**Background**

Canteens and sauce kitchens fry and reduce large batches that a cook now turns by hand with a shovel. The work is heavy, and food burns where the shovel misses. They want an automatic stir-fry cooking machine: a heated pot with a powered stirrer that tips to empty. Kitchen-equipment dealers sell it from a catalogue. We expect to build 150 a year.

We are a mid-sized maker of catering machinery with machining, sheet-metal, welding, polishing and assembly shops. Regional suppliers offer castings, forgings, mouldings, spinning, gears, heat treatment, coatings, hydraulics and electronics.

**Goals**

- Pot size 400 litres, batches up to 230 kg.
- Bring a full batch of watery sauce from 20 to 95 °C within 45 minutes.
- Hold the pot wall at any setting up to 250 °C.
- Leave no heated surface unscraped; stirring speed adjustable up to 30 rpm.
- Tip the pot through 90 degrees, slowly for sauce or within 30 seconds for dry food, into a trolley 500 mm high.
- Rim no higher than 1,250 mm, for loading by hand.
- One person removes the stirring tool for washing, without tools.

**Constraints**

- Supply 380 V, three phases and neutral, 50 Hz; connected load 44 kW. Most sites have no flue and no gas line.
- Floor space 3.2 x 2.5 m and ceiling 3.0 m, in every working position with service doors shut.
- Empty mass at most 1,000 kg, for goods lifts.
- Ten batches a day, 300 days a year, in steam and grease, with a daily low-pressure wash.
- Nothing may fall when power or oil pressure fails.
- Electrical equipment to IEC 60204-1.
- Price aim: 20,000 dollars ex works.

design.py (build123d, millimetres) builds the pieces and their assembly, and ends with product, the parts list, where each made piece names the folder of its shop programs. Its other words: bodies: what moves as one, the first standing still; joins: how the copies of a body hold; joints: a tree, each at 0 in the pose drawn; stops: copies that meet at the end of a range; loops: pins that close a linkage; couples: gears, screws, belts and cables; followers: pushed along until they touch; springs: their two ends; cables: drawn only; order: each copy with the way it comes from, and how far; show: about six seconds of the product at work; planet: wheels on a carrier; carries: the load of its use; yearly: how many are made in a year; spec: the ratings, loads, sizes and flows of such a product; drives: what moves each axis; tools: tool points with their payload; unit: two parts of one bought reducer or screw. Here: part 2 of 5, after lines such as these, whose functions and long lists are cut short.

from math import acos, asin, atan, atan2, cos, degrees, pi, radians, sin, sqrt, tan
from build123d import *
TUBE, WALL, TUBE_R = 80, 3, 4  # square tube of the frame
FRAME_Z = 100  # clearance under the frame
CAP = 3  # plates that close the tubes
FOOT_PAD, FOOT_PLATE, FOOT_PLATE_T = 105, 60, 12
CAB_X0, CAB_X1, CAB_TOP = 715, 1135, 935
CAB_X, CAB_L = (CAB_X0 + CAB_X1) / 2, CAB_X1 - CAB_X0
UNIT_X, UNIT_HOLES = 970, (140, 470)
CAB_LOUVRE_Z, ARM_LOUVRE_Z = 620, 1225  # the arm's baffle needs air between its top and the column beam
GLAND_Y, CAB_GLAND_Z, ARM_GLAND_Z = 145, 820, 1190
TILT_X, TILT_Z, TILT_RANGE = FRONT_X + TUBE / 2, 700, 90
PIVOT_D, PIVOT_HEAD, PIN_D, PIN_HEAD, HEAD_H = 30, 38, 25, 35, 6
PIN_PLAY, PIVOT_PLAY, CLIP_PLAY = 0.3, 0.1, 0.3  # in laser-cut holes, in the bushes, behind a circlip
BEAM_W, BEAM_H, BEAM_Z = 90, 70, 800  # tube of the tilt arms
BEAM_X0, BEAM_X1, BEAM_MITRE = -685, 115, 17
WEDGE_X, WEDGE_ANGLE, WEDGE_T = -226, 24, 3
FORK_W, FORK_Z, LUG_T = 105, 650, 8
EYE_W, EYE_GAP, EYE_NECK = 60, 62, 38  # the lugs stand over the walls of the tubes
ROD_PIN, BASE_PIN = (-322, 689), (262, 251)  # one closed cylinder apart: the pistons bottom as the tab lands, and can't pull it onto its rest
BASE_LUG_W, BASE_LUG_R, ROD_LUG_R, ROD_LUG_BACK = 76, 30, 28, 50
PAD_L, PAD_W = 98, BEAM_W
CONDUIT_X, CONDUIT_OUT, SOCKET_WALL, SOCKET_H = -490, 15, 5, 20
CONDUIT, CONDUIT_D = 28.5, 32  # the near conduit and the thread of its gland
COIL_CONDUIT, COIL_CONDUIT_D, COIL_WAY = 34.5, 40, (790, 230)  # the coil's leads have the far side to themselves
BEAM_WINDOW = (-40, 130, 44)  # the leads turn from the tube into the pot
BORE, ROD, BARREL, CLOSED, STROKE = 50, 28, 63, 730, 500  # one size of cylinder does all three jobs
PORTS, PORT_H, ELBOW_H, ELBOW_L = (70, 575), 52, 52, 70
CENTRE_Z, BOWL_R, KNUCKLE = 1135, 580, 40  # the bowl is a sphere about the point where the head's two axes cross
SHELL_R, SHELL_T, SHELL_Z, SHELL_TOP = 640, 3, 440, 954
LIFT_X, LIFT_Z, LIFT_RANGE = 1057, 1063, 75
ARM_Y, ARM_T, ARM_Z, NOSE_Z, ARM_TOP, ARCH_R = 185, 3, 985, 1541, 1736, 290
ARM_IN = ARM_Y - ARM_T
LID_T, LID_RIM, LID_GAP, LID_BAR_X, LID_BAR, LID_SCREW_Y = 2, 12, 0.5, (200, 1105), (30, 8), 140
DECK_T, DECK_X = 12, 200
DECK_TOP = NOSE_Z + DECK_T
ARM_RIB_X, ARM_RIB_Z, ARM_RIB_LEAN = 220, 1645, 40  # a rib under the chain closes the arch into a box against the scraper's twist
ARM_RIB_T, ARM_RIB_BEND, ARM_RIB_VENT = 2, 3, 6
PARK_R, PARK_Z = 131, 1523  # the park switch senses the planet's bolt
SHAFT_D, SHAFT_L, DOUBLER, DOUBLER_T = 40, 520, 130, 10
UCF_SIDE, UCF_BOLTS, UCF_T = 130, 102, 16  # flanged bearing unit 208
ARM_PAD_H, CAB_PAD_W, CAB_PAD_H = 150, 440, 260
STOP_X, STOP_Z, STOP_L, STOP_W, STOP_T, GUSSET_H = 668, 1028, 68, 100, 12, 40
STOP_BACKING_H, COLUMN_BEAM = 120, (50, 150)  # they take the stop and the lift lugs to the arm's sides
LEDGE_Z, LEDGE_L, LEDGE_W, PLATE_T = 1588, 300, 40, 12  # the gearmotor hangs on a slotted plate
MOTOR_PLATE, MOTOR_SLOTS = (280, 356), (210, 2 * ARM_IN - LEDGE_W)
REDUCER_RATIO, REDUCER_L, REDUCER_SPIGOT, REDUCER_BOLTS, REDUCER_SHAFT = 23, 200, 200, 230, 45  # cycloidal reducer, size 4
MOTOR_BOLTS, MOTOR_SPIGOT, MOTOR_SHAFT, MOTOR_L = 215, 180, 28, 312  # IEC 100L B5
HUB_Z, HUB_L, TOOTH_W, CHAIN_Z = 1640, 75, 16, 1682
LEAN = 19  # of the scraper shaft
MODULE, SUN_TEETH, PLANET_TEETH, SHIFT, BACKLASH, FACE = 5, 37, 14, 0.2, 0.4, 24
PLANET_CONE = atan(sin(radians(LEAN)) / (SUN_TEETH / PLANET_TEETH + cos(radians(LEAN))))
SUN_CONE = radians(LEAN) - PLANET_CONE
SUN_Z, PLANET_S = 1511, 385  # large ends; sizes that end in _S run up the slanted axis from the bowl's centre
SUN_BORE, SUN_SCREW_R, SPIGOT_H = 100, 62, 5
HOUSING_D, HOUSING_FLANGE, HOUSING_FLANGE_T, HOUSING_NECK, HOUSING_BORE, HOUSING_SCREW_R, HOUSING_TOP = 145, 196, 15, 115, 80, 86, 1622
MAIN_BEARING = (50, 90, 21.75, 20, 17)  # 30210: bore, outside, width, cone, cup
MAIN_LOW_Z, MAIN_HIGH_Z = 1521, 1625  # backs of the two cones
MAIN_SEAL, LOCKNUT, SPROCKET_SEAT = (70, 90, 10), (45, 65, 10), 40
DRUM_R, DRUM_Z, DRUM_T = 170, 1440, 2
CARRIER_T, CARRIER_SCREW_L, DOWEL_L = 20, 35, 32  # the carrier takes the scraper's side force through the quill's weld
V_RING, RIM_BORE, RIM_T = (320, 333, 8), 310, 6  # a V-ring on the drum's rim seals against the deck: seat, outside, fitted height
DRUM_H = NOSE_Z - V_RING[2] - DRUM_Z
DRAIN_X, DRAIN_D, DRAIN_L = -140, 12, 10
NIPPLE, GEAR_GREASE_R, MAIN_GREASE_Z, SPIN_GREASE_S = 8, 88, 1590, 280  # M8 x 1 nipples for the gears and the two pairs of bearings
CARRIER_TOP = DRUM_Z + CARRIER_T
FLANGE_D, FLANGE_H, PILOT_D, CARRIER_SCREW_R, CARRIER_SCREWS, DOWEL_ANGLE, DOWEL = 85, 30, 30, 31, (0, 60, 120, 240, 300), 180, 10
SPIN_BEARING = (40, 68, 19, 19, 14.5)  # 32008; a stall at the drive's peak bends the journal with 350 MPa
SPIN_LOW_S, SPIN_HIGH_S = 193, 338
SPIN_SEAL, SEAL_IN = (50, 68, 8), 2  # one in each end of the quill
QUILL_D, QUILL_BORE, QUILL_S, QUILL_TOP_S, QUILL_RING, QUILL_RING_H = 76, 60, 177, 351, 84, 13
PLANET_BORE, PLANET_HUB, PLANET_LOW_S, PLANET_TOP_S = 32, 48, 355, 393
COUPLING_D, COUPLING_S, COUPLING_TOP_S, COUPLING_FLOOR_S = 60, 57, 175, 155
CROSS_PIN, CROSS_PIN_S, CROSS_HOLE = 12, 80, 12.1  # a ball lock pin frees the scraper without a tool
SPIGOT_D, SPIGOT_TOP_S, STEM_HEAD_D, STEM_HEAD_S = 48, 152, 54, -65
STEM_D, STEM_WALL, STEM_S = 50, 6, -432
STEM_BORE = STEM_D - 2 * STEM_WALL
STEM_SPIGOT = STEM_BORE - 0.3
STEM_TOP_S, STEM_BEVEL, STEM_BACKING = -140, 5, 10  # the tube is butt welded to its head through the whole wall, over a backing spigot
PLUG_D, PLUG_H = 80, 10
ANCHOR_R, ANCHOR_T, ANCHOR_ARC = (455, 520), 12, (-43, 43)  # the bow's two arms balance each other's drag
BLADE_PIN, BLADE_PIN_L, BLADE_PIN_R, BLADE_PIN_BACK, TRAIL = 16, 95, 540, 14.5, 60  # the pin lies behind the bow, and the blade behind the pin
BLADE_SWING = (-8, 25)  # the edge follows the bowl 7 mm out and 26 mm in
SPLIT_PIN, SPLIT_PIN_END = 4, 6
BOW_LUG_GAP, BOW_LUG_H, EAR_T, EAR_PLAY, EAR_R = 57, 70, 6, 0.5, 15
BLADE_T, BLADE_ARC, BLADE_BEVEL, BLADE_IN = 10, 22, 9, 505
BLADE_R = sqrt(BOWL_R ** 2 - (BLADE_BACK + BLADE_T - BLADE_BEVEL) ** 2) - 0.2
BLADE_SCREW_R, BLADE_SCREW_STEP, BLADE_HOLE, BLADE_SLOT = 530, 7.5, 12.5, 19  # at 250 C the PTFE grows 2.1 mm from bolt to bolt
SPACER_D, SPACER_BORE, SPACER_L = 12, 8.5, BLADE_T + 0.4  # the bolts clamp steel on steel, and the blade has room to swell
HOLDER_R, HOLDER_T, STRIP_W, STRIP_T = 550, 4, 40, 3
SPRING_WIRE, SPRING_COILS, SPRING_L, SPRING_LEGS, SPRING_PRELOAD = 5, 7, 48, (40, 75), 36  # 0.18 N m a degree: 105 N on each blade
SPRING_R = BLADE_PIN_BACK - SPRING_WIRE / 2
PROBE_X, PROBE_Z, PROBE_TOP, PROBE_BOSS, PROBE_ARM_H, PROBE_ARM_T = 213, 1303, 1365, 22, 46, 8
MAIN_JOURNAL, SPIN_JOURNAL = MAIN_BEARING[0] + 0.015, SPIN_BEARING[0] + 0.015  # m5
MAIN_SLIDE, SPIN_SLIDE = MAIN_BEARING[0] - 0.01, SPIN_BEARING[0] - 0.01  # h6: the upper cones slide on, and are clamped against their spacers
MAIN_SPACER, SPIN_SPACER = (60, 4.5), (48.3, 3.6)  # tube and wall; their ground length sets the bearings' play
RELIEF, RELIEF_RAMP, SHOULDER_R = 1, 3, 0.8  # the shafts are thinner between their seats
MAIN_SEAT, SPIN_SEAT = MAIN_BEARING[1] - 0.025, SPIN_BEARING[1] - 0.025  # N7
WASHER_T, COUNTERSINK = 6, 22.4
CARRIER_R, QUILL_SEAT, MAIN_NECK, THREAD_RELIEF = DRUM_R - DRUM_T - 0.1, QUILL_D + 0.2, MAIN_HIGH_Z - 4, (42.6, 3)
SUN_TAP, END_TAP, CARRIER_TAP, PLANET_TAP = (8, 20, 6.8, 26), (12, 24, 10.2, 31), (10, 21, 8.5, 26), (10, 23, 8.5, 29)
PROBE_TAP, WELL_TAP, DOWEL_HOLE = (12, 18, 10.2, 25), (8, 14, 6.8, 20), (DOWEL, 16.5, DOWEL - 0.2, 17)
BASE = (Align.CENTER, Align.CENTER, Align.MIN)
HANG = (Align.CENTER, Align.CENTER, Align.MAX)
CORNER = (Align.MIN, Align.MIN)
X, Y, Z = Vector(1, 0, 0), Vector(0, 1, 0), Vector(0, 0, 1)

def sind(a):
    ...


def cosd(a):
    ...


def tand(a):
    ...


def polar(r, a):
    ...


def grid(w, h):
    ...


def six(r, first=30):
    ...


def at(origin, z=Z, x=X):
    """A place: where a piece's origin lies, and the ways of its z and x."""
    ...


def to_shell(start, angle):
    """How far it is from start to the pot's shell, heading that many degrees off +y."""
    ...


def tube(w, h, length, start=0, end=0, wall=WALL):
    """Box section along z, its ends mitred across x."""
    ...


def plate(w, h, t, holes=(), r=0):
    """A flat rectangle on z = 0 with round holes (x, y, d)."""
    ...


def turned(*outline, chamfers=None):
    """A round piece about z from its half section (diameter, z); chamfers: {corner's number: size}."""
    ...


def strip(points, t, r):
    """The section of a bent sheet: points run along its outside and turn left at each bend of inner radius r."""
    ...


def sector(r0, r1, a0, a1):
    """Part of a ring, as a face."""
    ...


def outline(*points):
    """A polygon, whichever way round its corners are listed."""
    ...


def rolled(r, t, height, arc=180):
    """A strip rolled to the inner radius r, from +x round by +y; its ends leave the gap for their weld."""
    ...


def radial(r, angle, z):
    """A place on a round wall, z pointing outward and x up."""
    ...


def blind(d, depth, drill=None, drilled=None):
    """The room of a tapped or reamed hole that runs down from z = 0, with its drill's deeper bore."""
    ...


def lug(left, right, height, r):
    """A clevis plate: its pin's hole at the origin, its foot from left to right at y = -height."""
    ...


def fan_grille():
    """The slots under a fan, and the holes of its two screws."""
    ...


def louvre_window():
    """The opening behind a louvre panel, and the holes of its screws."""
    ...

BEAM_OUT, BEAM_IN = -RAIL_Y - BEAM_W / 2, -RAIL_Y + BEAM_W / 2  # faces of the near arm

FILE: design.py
BEAM_END = BEAM_X1 - WEDGE_T / cosd(BEAM_MITRE)  # where the tube's outer face meets the end wall
BEAM_L = BEAM_END + BEAM_W / 2 * tand(BEAM_MITRE) - BEAM_X0 - CAP
END_WALL_L = to_shell((BEAM_END, BEAM_OUT), BEAM_MITRE)
INNER_WALL_AT = (WEDGE_X + WEDGE_T / cosd(WEDGE_ANGLE), BEAM_IN)
INNER_WALL_L = min(to_shell(tuple(Vector(INNER_WALL_AT) - Vector(*polar(t, -WEDGE_ANGLE))), WEDGE_ANGLE) for t in (0, WEDGE_T))


def tilt_arm(under, gland_d):
    """Along z from its front end; +x faces the pot. The leads enter its underside, which is -y or +y, and leave toward the pot."""
    with BuildPart() as arm:
        add(tube(BEAM_W, BEAM_H, BEAM_L, 0, BEAM_MITRE))
        with Locations(at((-CONDUIT_OUT, under * BEAM_H / 2, CONDUIT_X - BEAM_X0 - CAP), Y)):
            Cylinder(gland_d / 2, 4 * WALL, mode=Mode.SUBTRACT)
        with BuildSketch(Plane.YZ.offset(BEAM_W / 2)):
            with Locations((0, BEAM_WINDOW[0] - BEAM_X0 - CAP)):
                SlotOverall(*BEAM_WINDOW[1:], rotation=90)
        extrude(amount=-2 * WALL, mode=Mode.SUBTRACT)
    return arm.part


def make_near_tilt_arm():
    return tilt_arm(-1, CONDUIT_D)


def make_far_tilt_arm():
    return tilt_arm(1, COIL_CONDUIT_D)


def make_arm_cap():
    return plate(BEAM_W, BEAM_H, CAP, r=TUBE_R)


def make_wedge_plate():
    """Top and bottom of the box between a tilt arm and the shell; its origin is on the pot's axis."""
    left, right = Vector(WEDGE_X, BEAM_IN), Vector(BEAM_END + BEAM_W * tand(BEAM_MITRE), BEAM_IN)
    with BuildPart() as wedge:
        with BuildSketch():
            add(outline(left, right, right + Vector(sind(BEAM_MITRE), cosd(BEAM_MITRE)) * 300, left + Vector(sind(WEDGE_ANGLE), cosd(WEDGE_ANGLE)) * 300))
            Circle(SHELL_R, mode=Mode.SUBTRACT)
        extrude(amount=WEDGE_T)
    return wedge.part


def make_wedge_end():
    return plate(END_WALL_L, BEAM_H, WEDGE_T)


def make_wedge_side():
    return plate(INNER_WALL_L, BEAM_H - 2 * WEDGE_T, WEDGE_T)


def make_fork_plate():
    height = BEAM_Z + BEAM_H - FORK_Z
    return plate(FORK_W, height, LUG_T, [(TILT_X - BEAM_X0 - FORK_W / 2, TILT_Z - FORK_Z - height / 2, PIVOT_D + 0.2)], r=3)


def make_clevis_pad():
    return plate(PAD_L, PAD_W, LUG_T, r=3)


def make_rod_lug():
    return lug(-ROD_LUG_BACK, ROD_LUG_R + 4, BEAM_Z - LUG_T - ROD_PIN[1], ROD_LUG_R)


def gland_socket(d):
    outside = d + 2 * SOCKET_WALL
    return turned((d, 0), (outside, 0), (outside, SOCKET_H), (d, SOCKET_H), chamfers={2: 0.5})


def make_conduit_socket():
    return gland_socket(CONDUIT_D)  # tapped M32 x 1.5


def make_coil_socket():
    return gland_socket(COIL_CONDUIT_D)  # threaded M40 x 1.5


# ================================================================ arm
def nose_strip(r, t):
    """The plan of a sheet that runs from the column's back round the nose and back again; r is its outside."""
    with BuildSketch(mode=Mode.PRIVATE) as plan:
        add(sector(r - t, r, 90, 270))
        with Locations((0, r - t), (0, -r)):
            Rectangle(CAB_X1, t, align=CORNER)
    return plan.sketch


def nose_plan(r, length):
    with BuildSketch(mode=Mode.PRIVATE) as plan:
        Circle(r)
        with Locations((0, -r)):
            Rectangle(length, 2 * r, align=CORNER)
    return plan.sketch


def make_arm_skin():
    """Both sides and the nose in one sheet; its origin is on the head's axis, at the nose's underside."""
    with BuildPart() as skin:
        with BuildSketch(Plane.XY.offset(ARM_Z - NOSE_Z)):
            add(nose_strip(ARM_Y, ARM_T))
        extrude(amount=ARM_TOP - ARM_Z)
        with BuildSketch(Plane.XZ):
            with Locations((CAB_X0, 0)):
                Rectangle(CAB_X1, NOSE_Z, align=(Align.MAX, Align.MAX))
            fillet(vertices().group_by(Axis.X)[-1].sort_by(Axis.Y)[-1], ARCH_R)
            with Locations((LIFT_X, LIFT_Z - NOSE_Z)):
                Circle((SHAFT_D + 0.4) / 2)
        extrude(amount=2 * ARM_Y, both=True, mode=Mode.SUBTRACT)
    return skin.part


def make_soffit():
    with BuildPart() as soffit:
        with BuildSketch(Plane.XZ):
            add(strip([(CAB_X0 + ARM_T, ARM_Z - NOSE_Z), (CAB_X0 + ARM_T, ARM_T), (DECK_X, ARM_T)], ARM_T, ARCH_R))
        extrude(amount=ARM_IN, both=True)
    return soffit.part


def make_arm_rib():
    """Stands on the soffit from side to side; its rear leg meets the arch square. Its origin is the arm skin's."""
    height, arch = ARM_RIB_Z - NOSE_Z, Vector(CAB_X0 - ARCH_R, -ARCH_R)
    foot, knee = (arch + polar(r, 90 - ARM_RIB_LEAN) for r in (ARCH_R + ARM_T, (ARCH_R + height) / cosd(ARM_RIB_LEAN)))
    with BuildPart() as rib:
        with BuildSketch(Plane.XZ):
            add(strip([foot, knee, (ARM_RIB_X, height), (ARM_RIB_X, ARM_T)], ARM_RIB_T, ARM_RIB_BEND))
        extrude(amount=ARM_IN, both=True)
        with BuildSketch(Plane.YZ.offset(ARM_RIB_X)):
            with Locations((0, height / 2)):
                Circle(ARM_RIB_VENT / 2)  # vents the box while it is welded
        extrude(amount=ARM_RIB_T, mode=Mode.SUBTRACT)
    return rib.part


def make_arm_back():
    """x runs across the arm, y is the height above the floor."""
    with BuildPart() as back:
        with BuildSketch():
            with Locations((-ARM_IN, ARM_Z)):
                Rectangle(2 * ARM_IN, ARM_TOP - ARM_Z, align=CORNER)
            with Locations((0, ARM_LOUVRE_Z)):
                add(louvre_window(), mode=Mode.SUBTRACT)
            with Locations((-GLAND_Y, ARM_GLAND_Z), (GLAND_Y, ARM_GLAND_Z)):
                Circle(25.4 / 2, mode=Mode.SUBTRACT)
        extrude(amount=ARM_T)
    return back.part


def make_column_floor():
    # keeps hands and water from the drive; a fan on it blows up past the motor and out by the louvres
    with BuildPart() as floor:
        with BuildSketch():
            Rectangle(CAB_L - 2 * ARM_T, 2 * ARM_IN)
            add(fan_grille(), mode=Mode.SUBTRACT)
        extrude(amount=ARM_T)
    return floor.part


def make_column_beam():
    return tube(*COLUMN_BEAM, 2 * ARM_IN)


def make_stop_backing():
    return plate(2 * ARM_IN, STOP_BACKING_H, STOP_T)


def make_head_deck():
    with BuildPart() as deck:
        with BuildSketch():
            add(nose_plan(ARM_IN - 0.2, DECK_X))
            Circle(HOUSING_D / 2, mode=Mode.SUBTRACT)
            with Locations(*six(HOUSING_SCREW_R)):
                Circle(10 / 2, mode=Mode.SUBTRACT)  # tapped M10
            with Locations((PARK_R, 0)):
                Circle(12 / 2, mode=Mode.SUBTRACT)  # tapped M12 x 1
            with Locations((GEAR_GREASE_R, 0)):
                Circle(NIPPLE / 2, mode=Mode.SUBTRACT)  # leads the grease onto the sun's teeth
        extrude(amount=DECK_T)
    return deck.part


def make_ledge():
    return plate(LEDGE_L, LEDGE_W, PLATE_T, [(side * MOTOR_SLOTS[0] / 2, 0, 12) for side in (-1, 1)])  # tapped M12


def make_motor_plate():
    with BuildPart() as carrier:
        add(plate(*MOTOR_PLATE, PLATE_T, [(0, 0, REDUCER_SPIGOT + 0.4)] + [(x, y, 11) for x, y in six(REDUCER_BOLTS / 2)], r=10))
        with BuildSketch():
            with GridLocations(*MOTOR_SLOTS, 2, 2):
                SlotCenterToCenter(24, 13.5)  # takes up the chain's slack
        extrude(amount=PLATE_T, mode=Mode.SUBTRACT)
    return carrier.part


def make_doubler():
    return plate(DOUBLER, DOUBLER, DOUBLER_T, [(0, 0, SHAFT_D + 0.3)], r=10)


def make_arm_shaft():
    half = SHAFT_L / 2
    return turned((0, -half), (SHAFT_D, -half), (SHAFT_D, half), (0, half), chamfers={1: 1, 2: 1})


def make_arm_pad():
    return plate(2 * ARM_IN - 10, ARM_PAD_H, LUG_T, r=8)


def make_lid_bar():
    return plate(LID_BAR[0], 2 * ARM_IN, LID_BAR[1], [(0, side * LID_SCREW_Y, 6) for side in (-1, 1)])  # tapped M6


def lid_screws():
    return [(x, side * LID_SCREW_Y) for x in LID_BAR_X for side in (-1, 1)]


LID_R = ARM_Y + LID_GAP + LID_T


def make_lid():
    with BuildPart() as lid:
        with BuildSketch():
            add(nose_plan(LID_R, CAB_X1))
            with Locations(*lid_screws()):
                Circle(7 / 2, mode=Mode.SUBTRACT)
        extrude(amount=LID_T)
    return lid.part


def make_lid_rim():
    with BuildPart() as rim:
        with BuildSketch():
            add(nose_strip(LID_R, LID_T))
        extrude(amount=LID_RIM)
    return rim.part


def make_stop_plate():
    return plate(STOP_L, STOP_W, STOP_T, [(STOP_X - CAB_X0 + STOP_L / 2, 0, 16)])  # tapped M16


def make_stop_gusset():
    with BuildPart() as gusset:
        with BuildSketch():
            add(outline((0, 0), (0, GUSSET_H), (-6, GUSSET_H), (4 - STOP_L, 4), (4 - STOP_L, 0)))
        extrude(amount=LUG_T)
    return gusset.part


# ================================================================ head
MAIN_CUPS = (MAIN_LOW_Z + MAIN_BEARING[2], MAIN_HIGH_Z - MAIN_BEARING[2])  # shoulders behind the cups
SPIN_CUPS = (SPIN_LOW_S + SPIN_BEARING[2], SPIN_HIGH_S - SPIN_BEARING[2])
MAIN_CONES = (MAIN_LOW_Z + MAIN_BEARING[3], MAIN_HIGH_Z - MAIN_BEARING[3])  # the cones' small ends
SPIN_CONES = (SPIN_LOW_S + SPIN_BEARING[3], SPIN_HIGH_S - SPIN_BEARING[3])
HOUSING_Z = SUN_Z - SPIGOT_H
MAIN_RELIEF = (MAIN_CUPS[0] + 1, MAIN_CUPS[1] - 1)
SPIN_RELIEF = (SPIN_CUPS[0] + 1, SPIN_CUPS[1] - 1)
MAIN_KEY, PLANET_KEY, REDUCER_KEY, MOTOR_KEY = (12, 8, 70), (10, 8, 36), (14, 9, 70), (8, 7, 50)  # DIN 6885
MAIN_KEYS, PLANET_KEYS = (0, 180), (90, 270)  # two keys share each torque: 79 and 61 MPa on their flanks at the rated load
MAIN_TOP, SPINDLE_TOP = HUB_Z + HUB_L - 1, PLANET_TOP_S - 1
MAIN_KEY_Z, PLANET_KEY_S = (HUB_Z + MAIN_TOP) / 2, (PLANET_LOW_S + PLANET_TOP_S) / 2


def key_depth(key):
    """How deep a key lies in its shaft."""
    return {7: 4, 8: 5, 9: 5.5}[key[1]]


def key_seat(key, shaft, z):
    """The pocket for a key on the +x side of a shaft."""
    with BuildPart(mode=Mode.PRIVATE) as seat:
        with BuildSketch(Plane.YZ.offset(shaft / 2 - key_depth(key))):
            with Locations((0, z)):
                SlotOverall(key[2], key[0], rotation=90)
        extrude(amount=key[1])
    return seat.part


def keyway_top(key, bore):
    return bore / 2 - key_depth(key) + key[1] + 0.3


def keyed_bore(key, bore, angles=(0,)):
    with BuildSketch(mode=Mode.PRIVATE) as hole:
        Circle(bore / 2)
        with Locations(*[Rot(0, 0, a) * Pos(0, -key[0] / 2) for a in angles]):
            Rectangle(keyway_top(key, bore), key[0], align=CORNER)
    return hole.sketch


def journals(tight, sliding, low, high):
    """The half section of a shaft from its tight lower seat, through the relief, to its sliding upper seat."""
    waist = round(tight) - RELIEF
    return [(tight, low), (waist, low + RELIEF_RAMP), (waist, high - RELIEF_RAMP), (sliding, high)]


def make_head_housing():
    """z is the height above the floor."""
    seat, flange_top = MAIN_SEAT, DECK_TOP + HOUSING_FLANGE_T
    with BuildPart() as housing:
        add(turned((seat, HOUSING_Z), (SUN_BORE - 0.06, HOUSING_Z), (SUN_BORE - 0.06, SUN_Z), (HOUSING_D - 0.4, SUN_Z), (HOUSING_D - 0.4, DECK_TOP),
                   (HOUSING_FLANGE, DECK_TOP), (HOUSING_FLANGE, flange_top), (HOUSING_NECK, flange_top), (HOUSING_NECK, HOUSING_TOP), (seat, HOUSING_TOP),
                   (seat, MAIN_CUPS[1]), (HOUSING_BORE, MAIN_CUPS[1]), (HOUSING_BORE, MAIN_CUPS[0]), (seat, MAIN_CUPS[0]),
                   chamfers={0: 1, 1: 0.8, 3: 1, 6: 1, 8: 1, 9: 1}))
        with Locations(*[(x, y, flange_top) for x, y in six(HOUSING_SCREW_R)]):
            Hole(11 / 2, HOUSING_FLANGE_T)
        with Locations(*[at((x, y, SUN_Z), -Z) for x, y in six(SUN_SCREW_R, 0)]):
            add(blind(*SUN_TAP), mode=Mode.SUBTRACT)
        with Locations((GEAR_GREASE_R, 0, flange_top)):
            Hole(NIPPLE / 2, HOUSING_FLANGE_T)
        with Locations(radial(HOUSING_NECK / 2, 180, MAIN_GREASE_Z)):
            Hole(NIPPLE / 2, HOUSING_NECK / 4)
    return housing.part


def make_head_shaft():
    thread, flange_top, (relief, run_out) = LOCKNUT[0], CARRIER_TOP + FLANGE_H, THREAD_RELIEF
    with BuildPart() as shaft:
        add(turned((0, DRUM_Z + 4), (PILOT_D - 0.06, DRUM_Z + 4), (PILOT_D - 0.06, CARRIER_TOP), (FLANGE_D, CARRIER_TOP), (FLANGE_D, flange_top),
                   (MAIN_SEAL[0], flange_top), (MAIN_SEAL[0], MAIN_LOW_Z - 2), (58, MAIN_LOW_Z - 2), (58, MAIN_LOW_Z), (MAIN_JOURNAL, MAIN_LOW_Z),
                   *journals(MAIN_JOURNAL, MAIN_SLIDE, *MAIN_RELIEF), (MAIN_SLIDE, MAIN_NECK),
                   (relief, MAIN_NECK), (relief, MAIN_NECK + run_out), (thread, MAIN_NECK + run_out), (thread, HUB_Z), (SPROCKET_SEAT - 0.03, HUB_Z),
                   (SPROCKET_SEAT - 0.03, MAIN_TOP), (0, MAIN_TOP), chamfers={1: 0.8, 4: 1, 6: 1.5, 14: 1, 18: 1, 20: 1}))  # M45 x 1.5 for the lock nut
        with Locations(*[Rot(0, 0, a) for a in MAIN_KEYS]):
            add(key_seat(MAIN_KEY, SPROCKET_SEAT, MAIN_KEY_Z), mode=Mode.SUBTRACT)
        with Locations((0, 0, MAIN_TOP)):
            add(blind(*END_TAP), mode=Mode.SUBTRACT)
        with Locations(*[at((*polar(CARRIER_SCREW_R, a), CARRIER_TOP), -Z) for a in CARRIER_SCREWS]):
            add(blind(*CARRIER_TAP), mode=Mode.SUBTRACT)
        with Locations(at((*polar(CARRIER_SCREW_R, DOWEL_ANGLE), CARRIER_TOP), -Z)):
            add(blind(*DOWEL_HOLE), mode=Mode.SUBTRACT)
    return shaft.part


def bevel_section(teeth, cone, shift, height, first):
    """The outline of a straight bevel gear at that height above its apex: spherical involutes of 20 degrees, round roots. first: the angle of a tooth."""
    reach = MODULE * teeth / 2 / sin(cone)  # from the apex to the pitch circle
    base = asin(sin(cone) * cosd(20))
    tip, root = cone + (1 + shift) * MODULE / reach, cone - (1.27 - shift) * MODULE / reach
    start = max(base, root + 0.58 * MODULE / reach)

    def unrolled(g):
        return acos(min(cos(g) / cos(base), 1)) / sin(base) - acos(min(tan(base) / tan(g), 1))

    half = (pi / 2 + 2 * shift * tand(20) - BACKLASH / 2 / MODULE) / teeth + unrolled(cone)
    flank = [(height * tan(g), degrees(half - unrolled(g))) for g in (start + (tip - start) * (k / 4) ** 1.5 for k in range(5))]
    edges, step = [], 360 / teeth
    for k in range(teeth):
        a = first + k * step
        rising, falling = [Vector(*polar(r, a - w), height) for r, w in flank], [Vector(*polar(r, a + w), height) for r, w in flank[::-1]]
        edges += [Edge.make_spline(rising), Edge.make_three_point_arc(rising[-1], (*polar(flank[-1][0], a), height), falling[0]), Edge.make_spline(falling),
                  Edge.make_three_point_arc(falling[-1], (*polar(height * tan(root), a + step / 2), height), (*polar(flank[0][0], a + step - flank[0][1]), height))]
    return Wire(edges)


SUN_H = SUN_Z - CENTRE_Z
SUN = (SUN_TEETH, SUN_CONE, -SHIFT)
PLANET = (PLANET_TEETH, PLANET_CONE, SHIFT)
COUNTERBORE = (14, 9)


def make_sun_gear():
    """Its origin is its cone's apex, the centre of the bowl."""
    with BuildPart() as gear:
        add(Solid.make_loft([bevel_section(*SUN, h, 180 / SUN_TEETH) for h in (SUN_H - FACE, SUN_H)], ruled=True))
        with Locations((0, 0, SUN_H)):
            Hole(SUN_BORE / 2, FACE)
        with Locations(*[at((x, y, SUN_H - FACE), -Z) for x, y in six(SUN_SCREW_R, 0)]):
            CounterBoreHole(9 / 2, COUNTERBORE[0] / 2, COUNTERBORE[1], FACE)
    return gear.part


def make_planet_gear():
    with BuildPart() as gear:
        add(Solid.make_loft([bevel_section(*PLANET, s, 0) for s in (PLANET_S - FACE, PLANET_S)], ruled=True))
        with Locations((0, 0, PLANET_LOW_S)):
            Cylinder(PLANET_HUB / 2, PLANET_TOP_S - PLANET_LOW_S, align=BASE)
        with BuildSketch(Plane.XY.offset(PLANET_LOW_S)):
            add(keyed_bore(PLANET_KEY, PLANET_BORE, PLANET_KEYS))
        extrude(amount=PLANET_TOP_S - PLANET_LOW_S, mode=Mode.SUBTRACT)
    return gear.part


def make_carrier():
    with BuildPart() as carrier:
        Cylinder(CARRIER_R, CARRIER_T, align=BASE)
        Hole(PILOT_D / 2)
        with Locations(polar(CARRIER_SCREW_R, DOWEL_ANGLE)):
            Hole(DOWEL / 2)
        with Locations((DRAIN_X, 0)):
            Hole(DRAIN_D / 2)  # tapped M12 x 1.5
        with Locations(*[at((*polar(CARRIER_SCREW_R, a), 0), -Z) for a in CARRIER_SCREWS]):
            CounterSinkHole(11 / 2, COUNTERSINK / 2, CARRIER_T, 90)
        with Locations(Pos(0, 0, CENTRE_Z - DRUM_Z) * Rot(0, LEAN, 0) * Pos(0, 0, QUILL_S)):
            Cylinder(QUILL_SEAT / 2, PLANET_S, align=BASE, mode=Mode.SUBTRACT)
    return carrier.part


def make_drum():
    return rolled(DRUM_R - DRUM_T, DRUM_T, DRUM_H, 360)


def make_drum_rim():
    """z = 0 is the drum's upper edge; the V-ring is stretched over its neck."""
    return turned((RIM_BORE, -RIM_T), (2 * CARRIER_R, -RIM_T), (2 * CARRIER_R, 0), (V_RING[0], 0), (V_RING[0], RIM_T), (RIM_BORE, RIM_T), chamfers={4: 0.5})


def make_quill():
    """The slanted housing of the scraper's spindle; z is measured from the bowl's centre."""
    seat, ring_top = SPIN_SEAT, QUILL_S + QUILL_RING_H
    with BuildPart() as quill:
        add(turned((seat, QUILL_S), (QUILL_RING, QUILL_S), (QUILL_RING, ring_top), (QUILL_D, ring_top), (QUILL_D, QUILL_TOP_S), (seat, QUILL_TOP_S),
                   (seat, SPIN_CUPS[1]), (QUILL_BORE, SPIN_CUPS[1]), (QUILL_BORE, SPIN_CUPS[0]), (seat, SPIN_CUPS[0]), chamfers={0: 1, 1: 1.5, 2: 1.5, 4: 1, 5: 1}))
        with Locations(radial(QUILL_D / 2, 90, SPIN_GREASE_S)):
            Hole(NIPPLE / 2, QUILL_D / 4)
    return quill.part


def make_spindle():
    socket, shoulder = SPIGOT_D + 0.1, SPIN_BEARING[0] + 6
    with BuildPart() as spindle:
        add(turned((0, COUPLING_FLOOR_S), (socket, COUPLING_FLOOR_S), (socket, COUPLING_S), (COUPLING_D, COUPLING_S), (COUPLING_D, COUPLING_TOP_S),
                   (SPIN_SEAL[0], COUPLING_TOP_S), (SPIN_SEAL[0], SPIN_LOW_S - 4), (shoulder, SPIN_LOW_S), (SPIN_JOURNAL, SPIN_LOW_S),
                   *journals(SPIN_JOURNAL, SPIN_SLIDE, *SPIN_RELIEF), (SPIN_SLIDE, PLANET_LOW_S - 1),
                   (PLANET_BORE - 0.03, PLANET_LOW_S - 1), (PLANET_BORE - 0.03, SPINDLE_TOP), (0, SPINDLE_TOP), chamfers={2: 1, 3: 1.5, 4: 1, 13: 1, 15: 0.8}))
        fillet(spindle.edges().filter_by(GeomType.CIRCLE).filter_by_position(Axis.Z, SPIN_LOW_S - 0.1, SPIN_LOW_S + 0.1).sort_by(SortBy.RADIUS)[0], SHOULDER_R)
        with Locations(*[Rot(0, 0, a) for a in PLANET_KEYS]):
            for s in (PLANET_KEY_S, PLANET_KEY_S + PLANET_KEY[0]):  # open at the end: the keys slide in last
                add(key_seat(PLANET_KEY, PLANET_BORE, s), mode=Mode.SUBTRACT)
        with Locations((0, 0, SPINDLE_TOP)):
            add(blind(*PLANET_TAP), mode=Mode.SUBTRACT)
        with Locations(at((0, 0, CROSS_PIN_S), Y)):
            Cylinder(CROSS_HOLE / 2, 2 * COUPLING_D, mode=Mode.SUBTRACT)
    return spindle.part


def cone_spacer(section, low, high):
    d, wall = section
    return turned((d - 2 * wall, low), (d, low), (d, high), (d - 2 * wall, high))


def make_head_spacer():
    return cone_spacer(MAIN_SPACER, *MAIN_CONES)


def make_spindle_spacer():
    return cone_spacer(SPIN_SPACER, *SPIN_CONES)


def make_seal_collar():
    """Between the upper cone and the planet; the quill's upper seal runs on it."""
    bore = SPIN_BEARING[0] + 0.03
    return turned((bore, SPIN_HIGH_S), (SPIN_SEAL[0], SPIN_HIGH_S), (SPIN_SEAL[0], PLANET_LOW_S), (bore, PLANET_LOW_S), chamfers={0: 0.5, 1: 2})


def end_washer(d, hole):
    return turned((hole, 0), (d, 0), (d, WASHER_T), (hole, WASHER_T))


def make_sprocket_washer():
    return end_washer(60, 13)


def make_planet_washer():
    return end_washer(PLANET_HUB, 11)


def make_stem_head():
    """Closes the stem's top; its spigot is pinned in the spindle's socket."""
    low = STEM_TOP_S - STEM_BACKING
    with BuildPart() as head:
        add(turned((0, low), (STEM_SPIGOT, low), (STEM_SPIGOT, STEM_TOP_S), (STEM_D, STEM_TOP_S), (STEM_D, STEM_HEAD_S), (STEM_HEAD_D, STEM_HEAD_S),
                   (STEM_HEAD_D, COUPLING_S), (SPIGOT_D, COUPLING_S), (SPIGOT_D, SPIGOT_TOP_S), (0, SPIGOT_TOP_S), chamfers={1: 1, 3: STEM_BEVEL, 8: 3}))
        with Locations(at((0, 0, CROSS_PIN_S), Y)):
            Cylinder(CROSS_HOLE / 2, 2 * SPIGOT_D, mode=Mode.SUBTRACT)
    return head.part


def make_stem():
    return turned((STEM_BORE, STEM_S), (STEM_D, STEM_S), (STEM_D, STEM_TOP_S), (STEM_BORE, STEM_TOP_S))


def make_stem_plug():
    return turned((0, -PLUG_H), (PLUG_D, -PLUG_H), (PLUG_D, 0), (STEM_SPIGOT, 0), (STEM_SPIGOT, PLUG_H), (0, PLUG_H), chamfers={2: 3, 4: 1})


def make_anchor():
    """The bow that carries the blades; its origin is the bowl's centre, -y runs down the stem."""
    top = STEM_S - PLUG_H
    with BuildPart() as anchor:
        with BuildSketch():
            add(sector(*ANCHOR_R, ANCHOR_ARC[0] - 90, ANCHOR_ARC[1] - 90))
            fillet(vertices(), 15)
            add(outline((2 - PLUG_D / 2, top), (PLUG_D / 2 - 2, top), polar(ANCHOR_R[0] + 20, -82), polar(ANCHOR_R[0] + 20, -98)))
        extrude(amount=ANCHOR_T)
    return anchor.part


# The pieces of a blade's hinge have their origin on its pin; x trails, y points to the bowl's centre.
EAR_IN = BOW_LUG_GAP / 2 + LUG_T + EAR_PLAY
HOLDER_TOP = Vector(TRAIL - HOLDER_T, BLADE_PIN_R - sqrt(BLADE_IN ** 2 - (SPRING_L / 2) ** 2))  # where the spring's leg bears
LEG_ANGLE = degrees(atan2(HOLDER_TOP.Y, HOLDER_TOP.X) + asin(BLADE_PIN_BACK / HOLDER_TOP.length))
SPRING_WRAP = 360 * SPRING_COILS + 90 + LEG_ANGLE
SPRING_ENDS = (at((-SPRING_R, 0, -SPRING_L / 2), Y), at((*polar(SPRING_R, LEG_ANGLE - 90), SPRING_L / 2), (*polar(1, LEG_ANGLE), 0), Z))  # z runs along each leg


def make_bow_lug():
    r = BLADE_PIN_BACK
    with BuildPart() as piece:
        with BuildSketch():
            with BuildLine():
                Polyline((r, 0), (r, r), (LUG_T - r, BOW_LUG_H), (-r, BOW_LUG_H), (-r, 0))
                ThreePointArc((-r, 0), (0, -r), (r, 0))
            make_face()
            Circle((BLADE_PIN + PIN_PLAY) / 2, mode=Mode.SUBTRACT)
        extrude(amount=LUG_T, dir=Z)
    return piece.part


def make_holder_ear():
    """Its notch lies round the bow's edge: the tail stops the blade's drop, the horn its lift."""
    edge, (drop, lift) = BLADE_PIN_R - sqrt(ANCHOR_R[1] ** 2 - EAR_IN ** 2), BLADE_SWING
    tail, horn = Vector(-BLADE_PIN_BACK - ANCHOR_T, edge).rotate(Axis.Z, -drop), Vector(-BLADE_PIN_BACK, edge + 10).rotate(Axis.Z, -lift)
    notch = Axis(tail, X.rotate(Axis.Z, -drop)).intersect(Axis(horn, Y.rotate(Axis.Z, -lift)))
    with BuildPart() as ear:
        with BuildSketch():
            add(outline((HOLDER_TOP.X, -6), (HOLDER_TOP.X, horn.Y), horn, notch, tail, (tail.X, 0), (-EAR_R, -EAR_R), (EAR_R, -EAR_R)))
            fillet(vertices().filter_by_position(Axis.X, tail.X - 1, EAR_R + 1).filter_by_position(Axis.Y, -EAR_R - 1, 1), EAR_R)
            Circle((BLADE_PIN + PIN_PLAY) / 2, mode=Mode.SUBTRACT)
        extrude(amount=EAR_T)
    return ear.part


def make_blade_spring():
    """Open wound, so that it washes clean; one leg lies on the bow, the other on the holder."""
    with BuildPart() as spring:
        with BuildSketch(Plane.XZ):
            with Locations((SPRING_R, 0)):
                SlotCenterToCenter(SPRING_L, SPRING_WIRE + 0.1, rotation=90)  # the coils are drawn as a sleeve
        revolve(axis=Axis.Z)
        for end, length in zip(SPRING_ENDS, SPRING_LEGS):
            with Locations(end):
                Cylinder(SPRING_WIRE / 2, length, align=BASE)
    return spring.part


def blade_screws():
    return [polar(BLADE_SCREW_R, k * BLADE_SCREW_STEP - 90) for k in (-1, 0, 1)]


def blade_plate(r0, r1, t):
    """Holder, blade and strip have their origin on the bowl's centre; -y runs to the wall."""
    with BuildPart() as bar:
        with BuildSketch():
            add(sector(r0, r1, -89 - BLADE_ARC / 2, -91 + BLADE_ARC / 2))
            fillet(vertices(), 6)
            with Locations(*blade_screws()):
                Circle(9 / 2, mode=Mode.SUBTRACT)
        extrude(amount=t)
    return bar.part


def make_blade_holder():
    return blade_plate(BLADE_IN, HOLDER_R, HOLDER_T)


def make_blade():
    """PTFE. The face z = 0 lies on the holder and leads with the scraping edge; the bevel trails."""
    left, middle, right = blade_screws()
    with BuildPart() as blade:
        with BuildSketch():
            add(sector(BLADE_IN, BLADE_R, -90 - BLADE_ARC / 2, -90 + BLADE_ARC / 2))
            with Locations(middle):
                Circle(BLADE_HOLE / 2, mode=Mode.SUBTRACT)
            with Locations(left, right):
                SlotOverall(BLADE_SLOT, BLADE_HOLE, mode=Mode.SUBTRACT)
        extrude(amount=BLADE_T)
        chamfer(blade.edges().group_by(Axis.Z)[-1].sort_by(SortBy.LENGTH)[-1], BLADE_BEVEL)
    return blade.part


def make_blade_spacer():
    return turned((SPACER_BORE, 0), (SPACER_D, 0), (SPACER_D, SPACER_L), (SPACER_BORE, SPACER_L))


def make_blade_strip():
    return blade_plate(HOLDER_R - STRIP_W, HOLDER_R, STRIP_T)


def make_probe_arm():
    """x is measured from the pot's axis, y from the bowl's centre."""
    top = PROBE_TOP - CENTRE_Z
    on_quill = [(h * tand(LEAN) + QUILL_D / 2 / cosd(LEAN), h) for h in (top, top - PROBE_ARM_H)]
    with BuildPart() as arm:
        with BuildSketch():
            add(outline(*on_quill, (PROBE_X - PROBE_BOSS / 2, top - PROBE_ARM_H), (PROBE_X - PROBE_BOSS / 2, top)))
        extrude(amount=PROBE_ARM_T)
    return arm.part


def make_probe_boss():
    height = PROBE_TOP - PROBE_Z
    with BuildPart() as boss:
        add(turned((0, 0), (PROBE_BOSS, 0), (PROBE_BOSS, height), (0, height), chamfers={1: 0.5}))
        with Locations(at((0, 0, 0), -Z)):
            add(blind(*PROBE_TAP), mode=Mode.SUBTRACT)
    return boss.part


# ================================================================ bought: fasteners
FLATS = {3: 5.5, 5: 8, 6: 10, 8: 13, 10: 16, 12: 18, 14: 21, 16: 24}
BOLT_HEAD = {5: 3.5, 6: 4, 8: 5.3, 10: 6.4, 12: 7.5, 14: 8.8, 16: 10}


def hexagon(flats, z0, z1, bore=0):
    with BuildPart(mode=Mode.PRIVATE) as nut:
        with BuildSketch(Plane.XY.offset(z0)):
            RegularPolygon(flats / 2, 6, major_radius=False)
            if bore:
                Circle(bore / 2, mode=Mode.SUBTRACT)
        extrude(amount=z1 - z0)
    return nut.part


def screw(d, length, head=None, socket=None):
    """A shank that hangs from z = 0 under a round head (its half section) or a hexagon; socket: flats, top, depth."""
    with BuildPart() as piece:
        add(turned((0, -length), (d, -length), *(head or [(d, 0), (0, 0)]), chamfers={1: 0.5}))
        if not head:
            add(hexagon(FLATS[d], 0, BOLT_HEAD[d]))
        if socket:
            add(hexagon(socket[0], socket[1] - socket[2], socket[1]), mode=Mode.SUBTRACT)
    return piece.part


def cap_screw(d, length):
    head, key = {4: (7, 3), 8: (13, 6)}[d]
    return screw(d, length, [(d, 0), (head, 0), (head, d), (0, d)], (key, d, d / 2))

def dome_screw(d, length):
    head, high, key = {3: (5.6, 2.4, 2), 4: (8, 3.1, 2.5), 5: (9.5, 2.75, 3), 6: (10.5, 3.3, 4)}[d]
    return screw(d, length, [(d, 0), (head, 0), (head, 0.15 * high), (0.85 * head, 0.55 * high), (0.5 * head, high), (0, high)], (key, high, high / 2))


def make_carrier_screw():
    return screw(10, CARRIER_SCREW_L, [(10, -6.2), (COUNTERSINK, 0), (0, 0)], (6, 0, 4))


WELD_NUTS = {5: (9, 4), 8: (14, 6.5)}  # DIN 929: flats, height; without the centring collar
FLANGE_NUT = (11, 6, 18.5, 2)  # ISO 21670 M6: flats, height, flange and its thickness
STUD_FLANGE, LUG_SHEET = 2, 1.5


def weld_nut(d):
    """It hangs from z = 0."""
    flats, height = WELD_NUTS[d]
    return hexagon(flats, -height, 0, d)


def make_flange_weld_nut():
    flats, height, flange, t = FLANGE_NUT
    with BuildPart() as nut:
        add(hexagon(flats, -height, 0, 6))
        add(turned((6, -t), (flange, -t), (flange, 0), (6, 0)))
    return nut.part


def make_earth_stud():
    return turned((0, 0), (14, 0), (14, STUD_FLANGE), (6, STUD_FLANGE), (6, 16), (0, 16), chamfers={4: 0.6})  # the lug lies on its flange


def make_earth_nut():
    with BuildPart() as nut:
        add(hexagon(10, 0, 5.2, 6))
        add(turned((6, 5.2), (9.4, 5.2), (8, 7), (6, 7)))  # the locking collar
    return nut.part


def make_blade_nut():
    with BuildPart() as nut:
        add(hexagon(FLATS[8], 0, 6, 8))
        add(turned((8, 6), (12.5, 6), (10.5, 8), (8, 8)))  # the locking collar
    return nut.part


def make_blade_pin():
    """ISO 2341 B; it hangs from z = 0."""
    with BuildPart() as pin:
        add(turned((0, 4.5), (25, 4.5), (25, 0), (BLADE_PIN, 0), (BLADE_PIN, -BLADE_PIN_L), (0, -BLADE_PIN_L), chamfers={1: 1.5, 4: 2}))
        with Locations(at((0, 0, SPLIT_PIN_END - BLADE_PIN_L), Y)):
            Cylinder(SPLIT_PIN / 2, 2 * BLADE_PIN, mode=Mode.SUBTRACT)
    return pin.part


def make_split_pin():
    """Its origin is the middle of the pin that it secures; the half-round wire of eye and legs is drawn flat."""
    half, wire, wide, eye = BLADE_PIN / 2, 1.8, 2.8, 7.1
    with BuildPart() as pin:
        with BuildSketch():
            with Locations((0, half + 3.2)):
                Circle(eye / 2)
                Circle(eye / 2 - wire, mode=Mode.SUBTRACT)
            add(sector(half + 0.02, half + wire, 200, 340))  # the legs are bent round the pin
        extrude(amount=wide / 2, both=True)
        Cylinder(wire, BLADE_PIN + 2, rotation=(90, 0, 0))
    return pin.part


def make_coupling_pin():
    """A ball lock pin that hangs from its shoulder at z = 0; handle, button and balls are drawn as one with it."""
    ball = 4.6
    with BuildPart() as pin:
        add(turned((0, 26), (10, 26), (10, 21), (28, 21), (28, 3), (17, 3), (17, 0), (CROSS_PIN, 0), (CROSS_PIN, -COUPLING_D - 11), (0, -COUPLING_D - 11), chamfers={1: 0.6, 3: 1.5, 4: 1.5, 8: 1.8}))
        with Locations(*[(side * 5, 0, -COUPLING_D - ball / 2) for side in (-1, 1)]):
            Sphere(ball / 2)
    return pin.part


def make_drain_plug():
    return screw(DRAIN_D, DRAIN_L, [(DRAIN_D, 0), (0, 0)], (6, 0, 5))


def circlip(groove, width, thickness):
    with BuildPart() as clip:
        with BuildSketch():
            add(sector(groove / 2, groove / 2 + width, -80, 260))
        extrude(amount=thickness)
    return clip.part


def parallel_key(key):
    """It lies on z = 0, along x."""
    with BuildPart() as bar:
        with BuildSketch():
            SlotOverall(key[2], key[0])
        extrude(amount=key[1])
    return bar.part


def make_dowel():
    return turned((0, 0), (DOWEL, 0), (DOWEL, DOWEL_L), (0, DOWEL_L), chamfers={1: 1, 2: 1})


def make_grease_nipple():
    with BuildPart() as nipple:
        add(turned((1.5, -5.5), (8, -5.5), (8, 0), (4, 0), (4, 6), (6.5, 7.5), (5, 10), (1.5, 10)))
        add(hexagon(9, 0, 3, 1.5))
    return nipple.part


def make_lock_nut():
    bore, outside, height = LOCKNUT
    with BuildPart() as nut:
        add(turned((bore, 0), (outside - 9, 0), (outside, 2.5), (outside, height), (bore, height)))
        with PolarLocations(outside / 2, 4):
            Box(5, 6, height, align=BASE, mode=Mode.SUBTRACT)
    return nut.part


def make_foot():
    with BuildPart() as foot:
        add(turned((0, 0), (FOOT_PAD, 0), (FOOT_PAD, 5), (FOOT_PAD - 14, 13), (FOOT_PAD - 45, 21), (26, 25), (16, 25), (16, FRAME_Z + 20), (0, FRAME_Z + 20)))
        add(hexagon(17, 25, 37))
    return foot.part


# ================================================================ bought: bearings and seals
def bearing_cup(size, inside):
    """The outer ring of a taper roller bearing; its back lies on z = 0."""
    _, outside, _, _, width = size
    corner, _, _, angle, _, apex, _ = inside
    with BuildPart() as ring:
        Cylinder(outside / 2, width, align=BASE)
        fillet(ring.edges().filter_by(GeomType.CIRCLE).sort_by(Axis.Z)[0], corner)
        Cone(0.04 - apex * tand(angle), 0.04 + (width - apex) * tand(angle), width, align=BASE, mode=Mode.SUBTRACT)
    return ring.part


def bearing_cone(size, inside):
    """The inner ring with its cage and rollers, where it lies in its cup."""
    bore, outside, total, width, _ = size
    corner, roller, rollers, angle, lean, apex, reach = inside
    taper, long, low, high = angle - lean, 0.68 * width, total - 0.87 * width, total - 0.19 * width
    r_low, r_high = [(z - apex) * tand(lean - taper) + 0.05 for z in (low, high)]
    cage, flare = (bore + outside) / 4 + 0.2 * roller, 0.41 * width * tand(lean)
    with BuildPart() as ring:
        with Locations((0, 0, (low + high) / 2)):
            Cone(cage - flare, cage + flare, 0.82 * width)
            Cone(cage - flare - 0.12 * roller, cage + flare - 0.12 * roller, 0.82 * width, mode=Mode.SUBTRACT)
        with Locations(*[Rot(0, 0, 360 * k / rollers) * Pos(0, 0, apex) * Rot(0, lean, 0) * Pos(0, 0, reach) for k in range(rollers)]):
            Cone((reach - long / 2) * tand(taper), (reach + long / 2) * tand(taper), long)
        with BuildSketch(Plane.XZ):
            Polygon((bore / 2, total - width), (r_low + 0.12 * roller, total - width), (r_low + 0.12 * roller, low), (r_low, low), (r_high, high),
                    (r_high + 0.35 * roller, high), (r_high + 0.35 * roller, total), (bore / 2, total), align=None)
        revolve(axis=Axis.Z)
        fillet(ring.edges().filter_by(GeomType.CIRCLE).group_by(Axis.Z)[-1].sort_by(SortBy.RADIUS)[0], corner)
    return ring.part


def shaft_seal(size):
    bore, outside, width = size
    return turned((bore, 0), (outside, 0), (outside, width), (outside - 4, width), (outside - 4, 2), (bore + 5, 2), (bore + 5, width - 2), (bore, width - 2))


def make_drum_seal():
    """A V-ring as fitted: stretched from its free bore of 292, its lip bent down by the deck."""
    seat, outside, height = V_RING
    return turned((seat, 0), (outside, 0), (outside, 3.4), (seat + 4, 4.4), (outside, height - 1), (outside, height), (outside - 2, height), (seat, 5.4))


def make_flange_bearing():
    with BuildPart() as housing:
        with BuildSketch():
            RectangleRounded(UCF_SIDE, UCF_SIDE, 12)
        extrude(amount=UCF_T)
        with BuildSketch(Plane.XY.offset(UCF_T)):
            RectangleRounded(UCF_SIDE - 10, UCF_SIDE - 10, 8)
            Rectangle(2 * UCF_SIDE, 12, rotation=45, mode=Mode.SUBTRACT)
            Rectangle(2 * UCF_SIDE, 12, rotation=-45, mode=Mode.SUBTRACT)
            with GridLocations(UCF_BOLTS, UCF_BOLTS, 2, 2):
                Circle(15, mode=Mode.SUBTRACT)
        extrude(amount=-4, mode=Mode.SUBTRACT)
        add(turned((0, 0), (104, 0), (104, UCF_T), (94, 36), (80, 36), (80, 32), (68, 32), (68, 30), (0, 30)))
        Cylinder(51.9 / 2, 100, mode=Mode.SUBTRACT)
        with GridLocations(UCF_BOLTS, UCF_BOLTS, 2, 2):
            Cylinder(16 / 2, 100, mode=Mode.SUBTRACT)
    return housing.part


GRUB_SCREWS = [radial(SHAFT_D / 2 + 8, a, 43) for a in (30, 150)]


def make_flange_bearing_ring():
    with BuildPart() as ring:
        add(turned((SHAFT_D, 2), (51.8, 2), (51.8, 51), (SHAFT_D, 51), chamfers={0: 1, 2: 0.6}))
        with Locations(*GRUB_SCREWS):
            Cylinder(8 / 2, 12, align=HANG, mode=Mode.SUBTRACT)
    return ring.part


def make_grub_screw():
    return screw(8, 8, [(8, 0), (0, 0)], (4, 0, 3))


# ================================================================ bought: hydraulics
ALONG_X = at((0, 0, 0), X, Y)
GLAND_END, PISTON, ROD_THREAD = CLOSED - 100, (55, 90), 24
BACK_NOSE_D, FRONT_NOSE_D, PISTON_NOSE_L = 24, 34, 8  # the piston bottoms on a nose at each end, so that oil reaches its face
PORT_DEPTH, OIL_WAY_D, OIL_WAY_L, OIL_WAY_OFFSET, OIL_WAY_LEAN = 14, 5, 18, 3, 30  # a drilling slants from each port to its end of the bore


def cylinder_eye(x):
    with BuildPart(mode=Mode.PRIVATE) as eye:
        with Locations(at((x, 0, 0), Y)):
            Cylinder(26, EYE_W)
    return eye.part


def make_cylinder_barrel():
    """Its pin lies along y at the origin, the rod leaves toward +x, the ports face +z."""
    with BuildPart() as barrel:
        with Locations(ALONG_X):
            add(turned((0, 15), (EYE_NECK, 15), (EYE_NECK, 36), (BARREL, 40), (BARREL, GLAND_END - 32), (76, GLAND_END - 32), (76, GLAND_END), (0, GLAND_END), chamfers={5: 2, 6: 2}))
        add(cylinder_eye(0))
        with Locations(*[(x, 0, 0) for x in PORTS]):
            Cylinder(13, PORT_H, align=BASE)
        with Locations(ALONG_X):
            add(turned((0, PISTON[0]), (BORE, PISTON[0]), (BORE, PISTON[1] + STROKE), (ROD + 0.1, PISTON[1] + STROKE), (ROD + 0.1, GLAND_END), (0, GLAND_END)), mode=Mode.SUBTRACT)
        with Locations(*[(x, 0, PORT_H) for x in PORTS]):
            Cylinder(16.7 / 2, PORT_DEPTH, align=HANG, mode=Mode.SUBTRACT)  # G 3/8
        with Locations(*[Pos(x + end * OIL_WAY_OFFSET, 0, PORT_H - PORT_DEPTH) * Rot(0, -end * OIL_WAY_LEAN, 0) for x, end in zip(PORTS, (-1, 1))]):
            Cylinder(OIL_WAY_D / 2, 2 * OIL_WAY_L, mode=Mode.SUBTRACT)
        with Locations(at((0, 0, 0), Y)):
            Cylinder(PIN_D / 2 + 0.1, EYE_W, mode=Mode.SUBTRACT)
    return barrel.part


def make_cylinder_rod():
    back, front = PISTON[0] + PISTON_NOSE_L, PISTON[1] - PISTON_NOSE_L
    with BuildPart() as rod:
        with Locations(ALONG_X):
            add(turned((0, PISTON[0]), (BACK_NOSE_D, PISTON[0]), (BACK_NOSE_D, back), (BORE - 0.1, back), (BORE - 0.1, front), (FRONT_NOSE_D, front), (FRONT_NOSE_D, PISTON[1]),
                       (ROD, PISTON[1]), (ROD, CLOSED - 88), (ROD_THREAD, CLOSED - 88), (ROD_THREAD, CLOSED - 52), (0, CLOSED - 52)))
    return rod.part


def make_cylinder_eye():
    with BuildPart() as end:
        with Locations(ALONG_X):
            add(turned((ROD_THREAD, CLOSED - 88), (46, CLOSED - 88), (46, CLOSED - 40), (EYE_NECK, CLOSED - 34), (EYE_NECK, CLOSED - 15), (0, CLOSED - 15), (0, CLOSED - 45), (ROD_THREAD, CLOSED - 45), chamfers={1: 2}))
        add(cylinder_eye(CLOSED))
        with Locations(at((CLOSED, 0, 0), Y)):
            Cylinder(PIN_D / 2 + 0.1, EYE_W, mode=Mode.SUBTRACT)
    return end.part


def make_hose_elbow():
    """It screws down into a port and turns toward -x."""
    bend = 18
    with BuildPart() as elbow:
        with BuildLine(Plane.XZ) as path:
            FilletPolyline((0, 0), (0, ELBOW_H), (-ELBOW_L, ELBOW_H), radius=bend)
        with BuildSketch():
            Circle(6)
        sweep(path=path.wire())
        Cylinder(16.7 / 2, 11, align=HANG)
        add(hexagon(22, 0, 8))
        add(hexagon(20, 12, 27))
        with Locations(at((-ELBOW_L, 0, ELBOW_H), X, Y)):
            Cylinder(10, 38, align=BASE)  # crimped ferrule
    return elbow.part


TANK = (280, 430, 250)
BLOCK_AT, BLOCK, PORT_UP = (-125, -120), (170, 110, 100), 45  # valve block, from the tank's middle
PORT_X = (-185, -160, -100, -70)
FLOW_VALVE = (36, 70)
PUMP_AT = (20, 100)
PACK_BOLTS = [tuple(Vector(PUMP_AT) + Vector(*polar(88, a)))[:2] for a in (45, 135, 225, 315)] + [(x, BLOCK_AT[1] + side * 66) for x in (-115, -55) for side in (-1, 1)]
PACK_FLANGE = 13


def unit_feet():
    return plate(TANK[0], UNIT_HOLES[1] + 30, 4, [(x, y, 10) for x, y in grid(*UNIT_HOLES)])


def make_oil_tank():
    with BuildPart() as tank:
        add(unit_feet())
        with BuildSketch():
            RectangleRounded(*TANK[:2], 12)
        extrude(amount=TANK[2])
        with Locations((90, -150, TANK[2])):
            Cylinder(24, 40, align=BASE)  # filler and breather
        with Locations((TANK[0] / 2, 0, TANK[2] / 2)):
            Box(16, 26, 130)  # level gauge
        with Locations(*[(x, y, TANK[2]) for x, y in PACK_BOLTS]):
            Hole(10 / 2, 18)
    return tank.part


def motor_body(d, length, flange):
    """A finned induction motor that hangs from its flange at z = 0, its terminal box at +x."""
    with BuildPart(mode=Mode.PRIVATE) as motor:
        add(turned((0, 0), (flange, 0), (flange, -13), (d - 24, -13), (d - 24, 90 - length), (d, 90 - length), (d, -length), (0, -length), chamfers={6: 16}))
        with BuildSketch(Plane.XY.offset(-50)):
            with PolarLocations(d / 2 - 8, 24, 7.5):
                Rectangle(14, 4)
        extrude(amount=140 - length)
        with Locations((d / 2 + 15, 0, -110)):
            Box(74, 104, 104)
    return motor.part


def make_pump_motor():
    with BuildPart() as motor:
        with Locations(at((*PUMP_AT, TANK[2]), -Z, -Y)):
            add(motor_body(150, 290, 200))
        with Locations(*[(x, y, TANK[2] + PACK_FLANGE) for x, y in PACK_BOLTS[:4]]):
            Hole(11 / 2, PACK_FLANGE)
    return motor.part


def make_valve_block():
    """Relief valve, two 4/3 valves with their solenoids, pilot check valves and throttles; at +x the proportional flow valve of the tilt."""
    x, y = BLOCK_AT
    with BuildPart() as block:
        with Locations((x, y, TANK[2])):
            Box(*BLOCK, align=BASE)
            with Locations((0, -28, BLOCK[2]), (0, 28, BLOCK[2])):
                Box(70, 46, 56, align=BASE)
                with Locations(at((0, 0, 27), X, Y)):
                    Cylinder(21, 190)
            with Locations(at((BLOCK[0] / 2, 0, BLOCK[2] / 2), X, Y)):
                Cylinder(FLOW_VALVE[0] / 2, FLOW_VALVE[1], align=BASE)
        with Locations((-85, y, TANK[2])):
            Box(90, 156, PACK_FLANGE, align=BASE)
        with Locations(*[(x, y, TANK[2] + PACK_FLANGE) for x, y in PACK_BOLTS[4:]]):
            Hole(11 / 2, PACK_FLANGE)
    return block.part


# ================================================================ bought: stirring drive
def make_motor_stator():
    with BuildPart() as stator:
        add(motor_body(196, MOTOR_L, 250))
        Cylinder(MOTOR_SPIGOT / 2, 4, align=BASE)
        add(turned((0, 4), (MOTOR_SHAFT + 0.1, 4), (MOTOR_SHAFT + 0.1, -60), (98, -60), (98, -190), (MOTOR_SHAFT + 0.1, -190), (MOTOR_SHAFT + 0.1, -240), (0, -240)), mode=Mode.SUBTRACT)
        with PolarLocations(MOTOR_BOLTS / 2, 4, 45):
            Cylinder(15 / 2, 26, mode=Mode.SUBTRACT)
    return stator.part
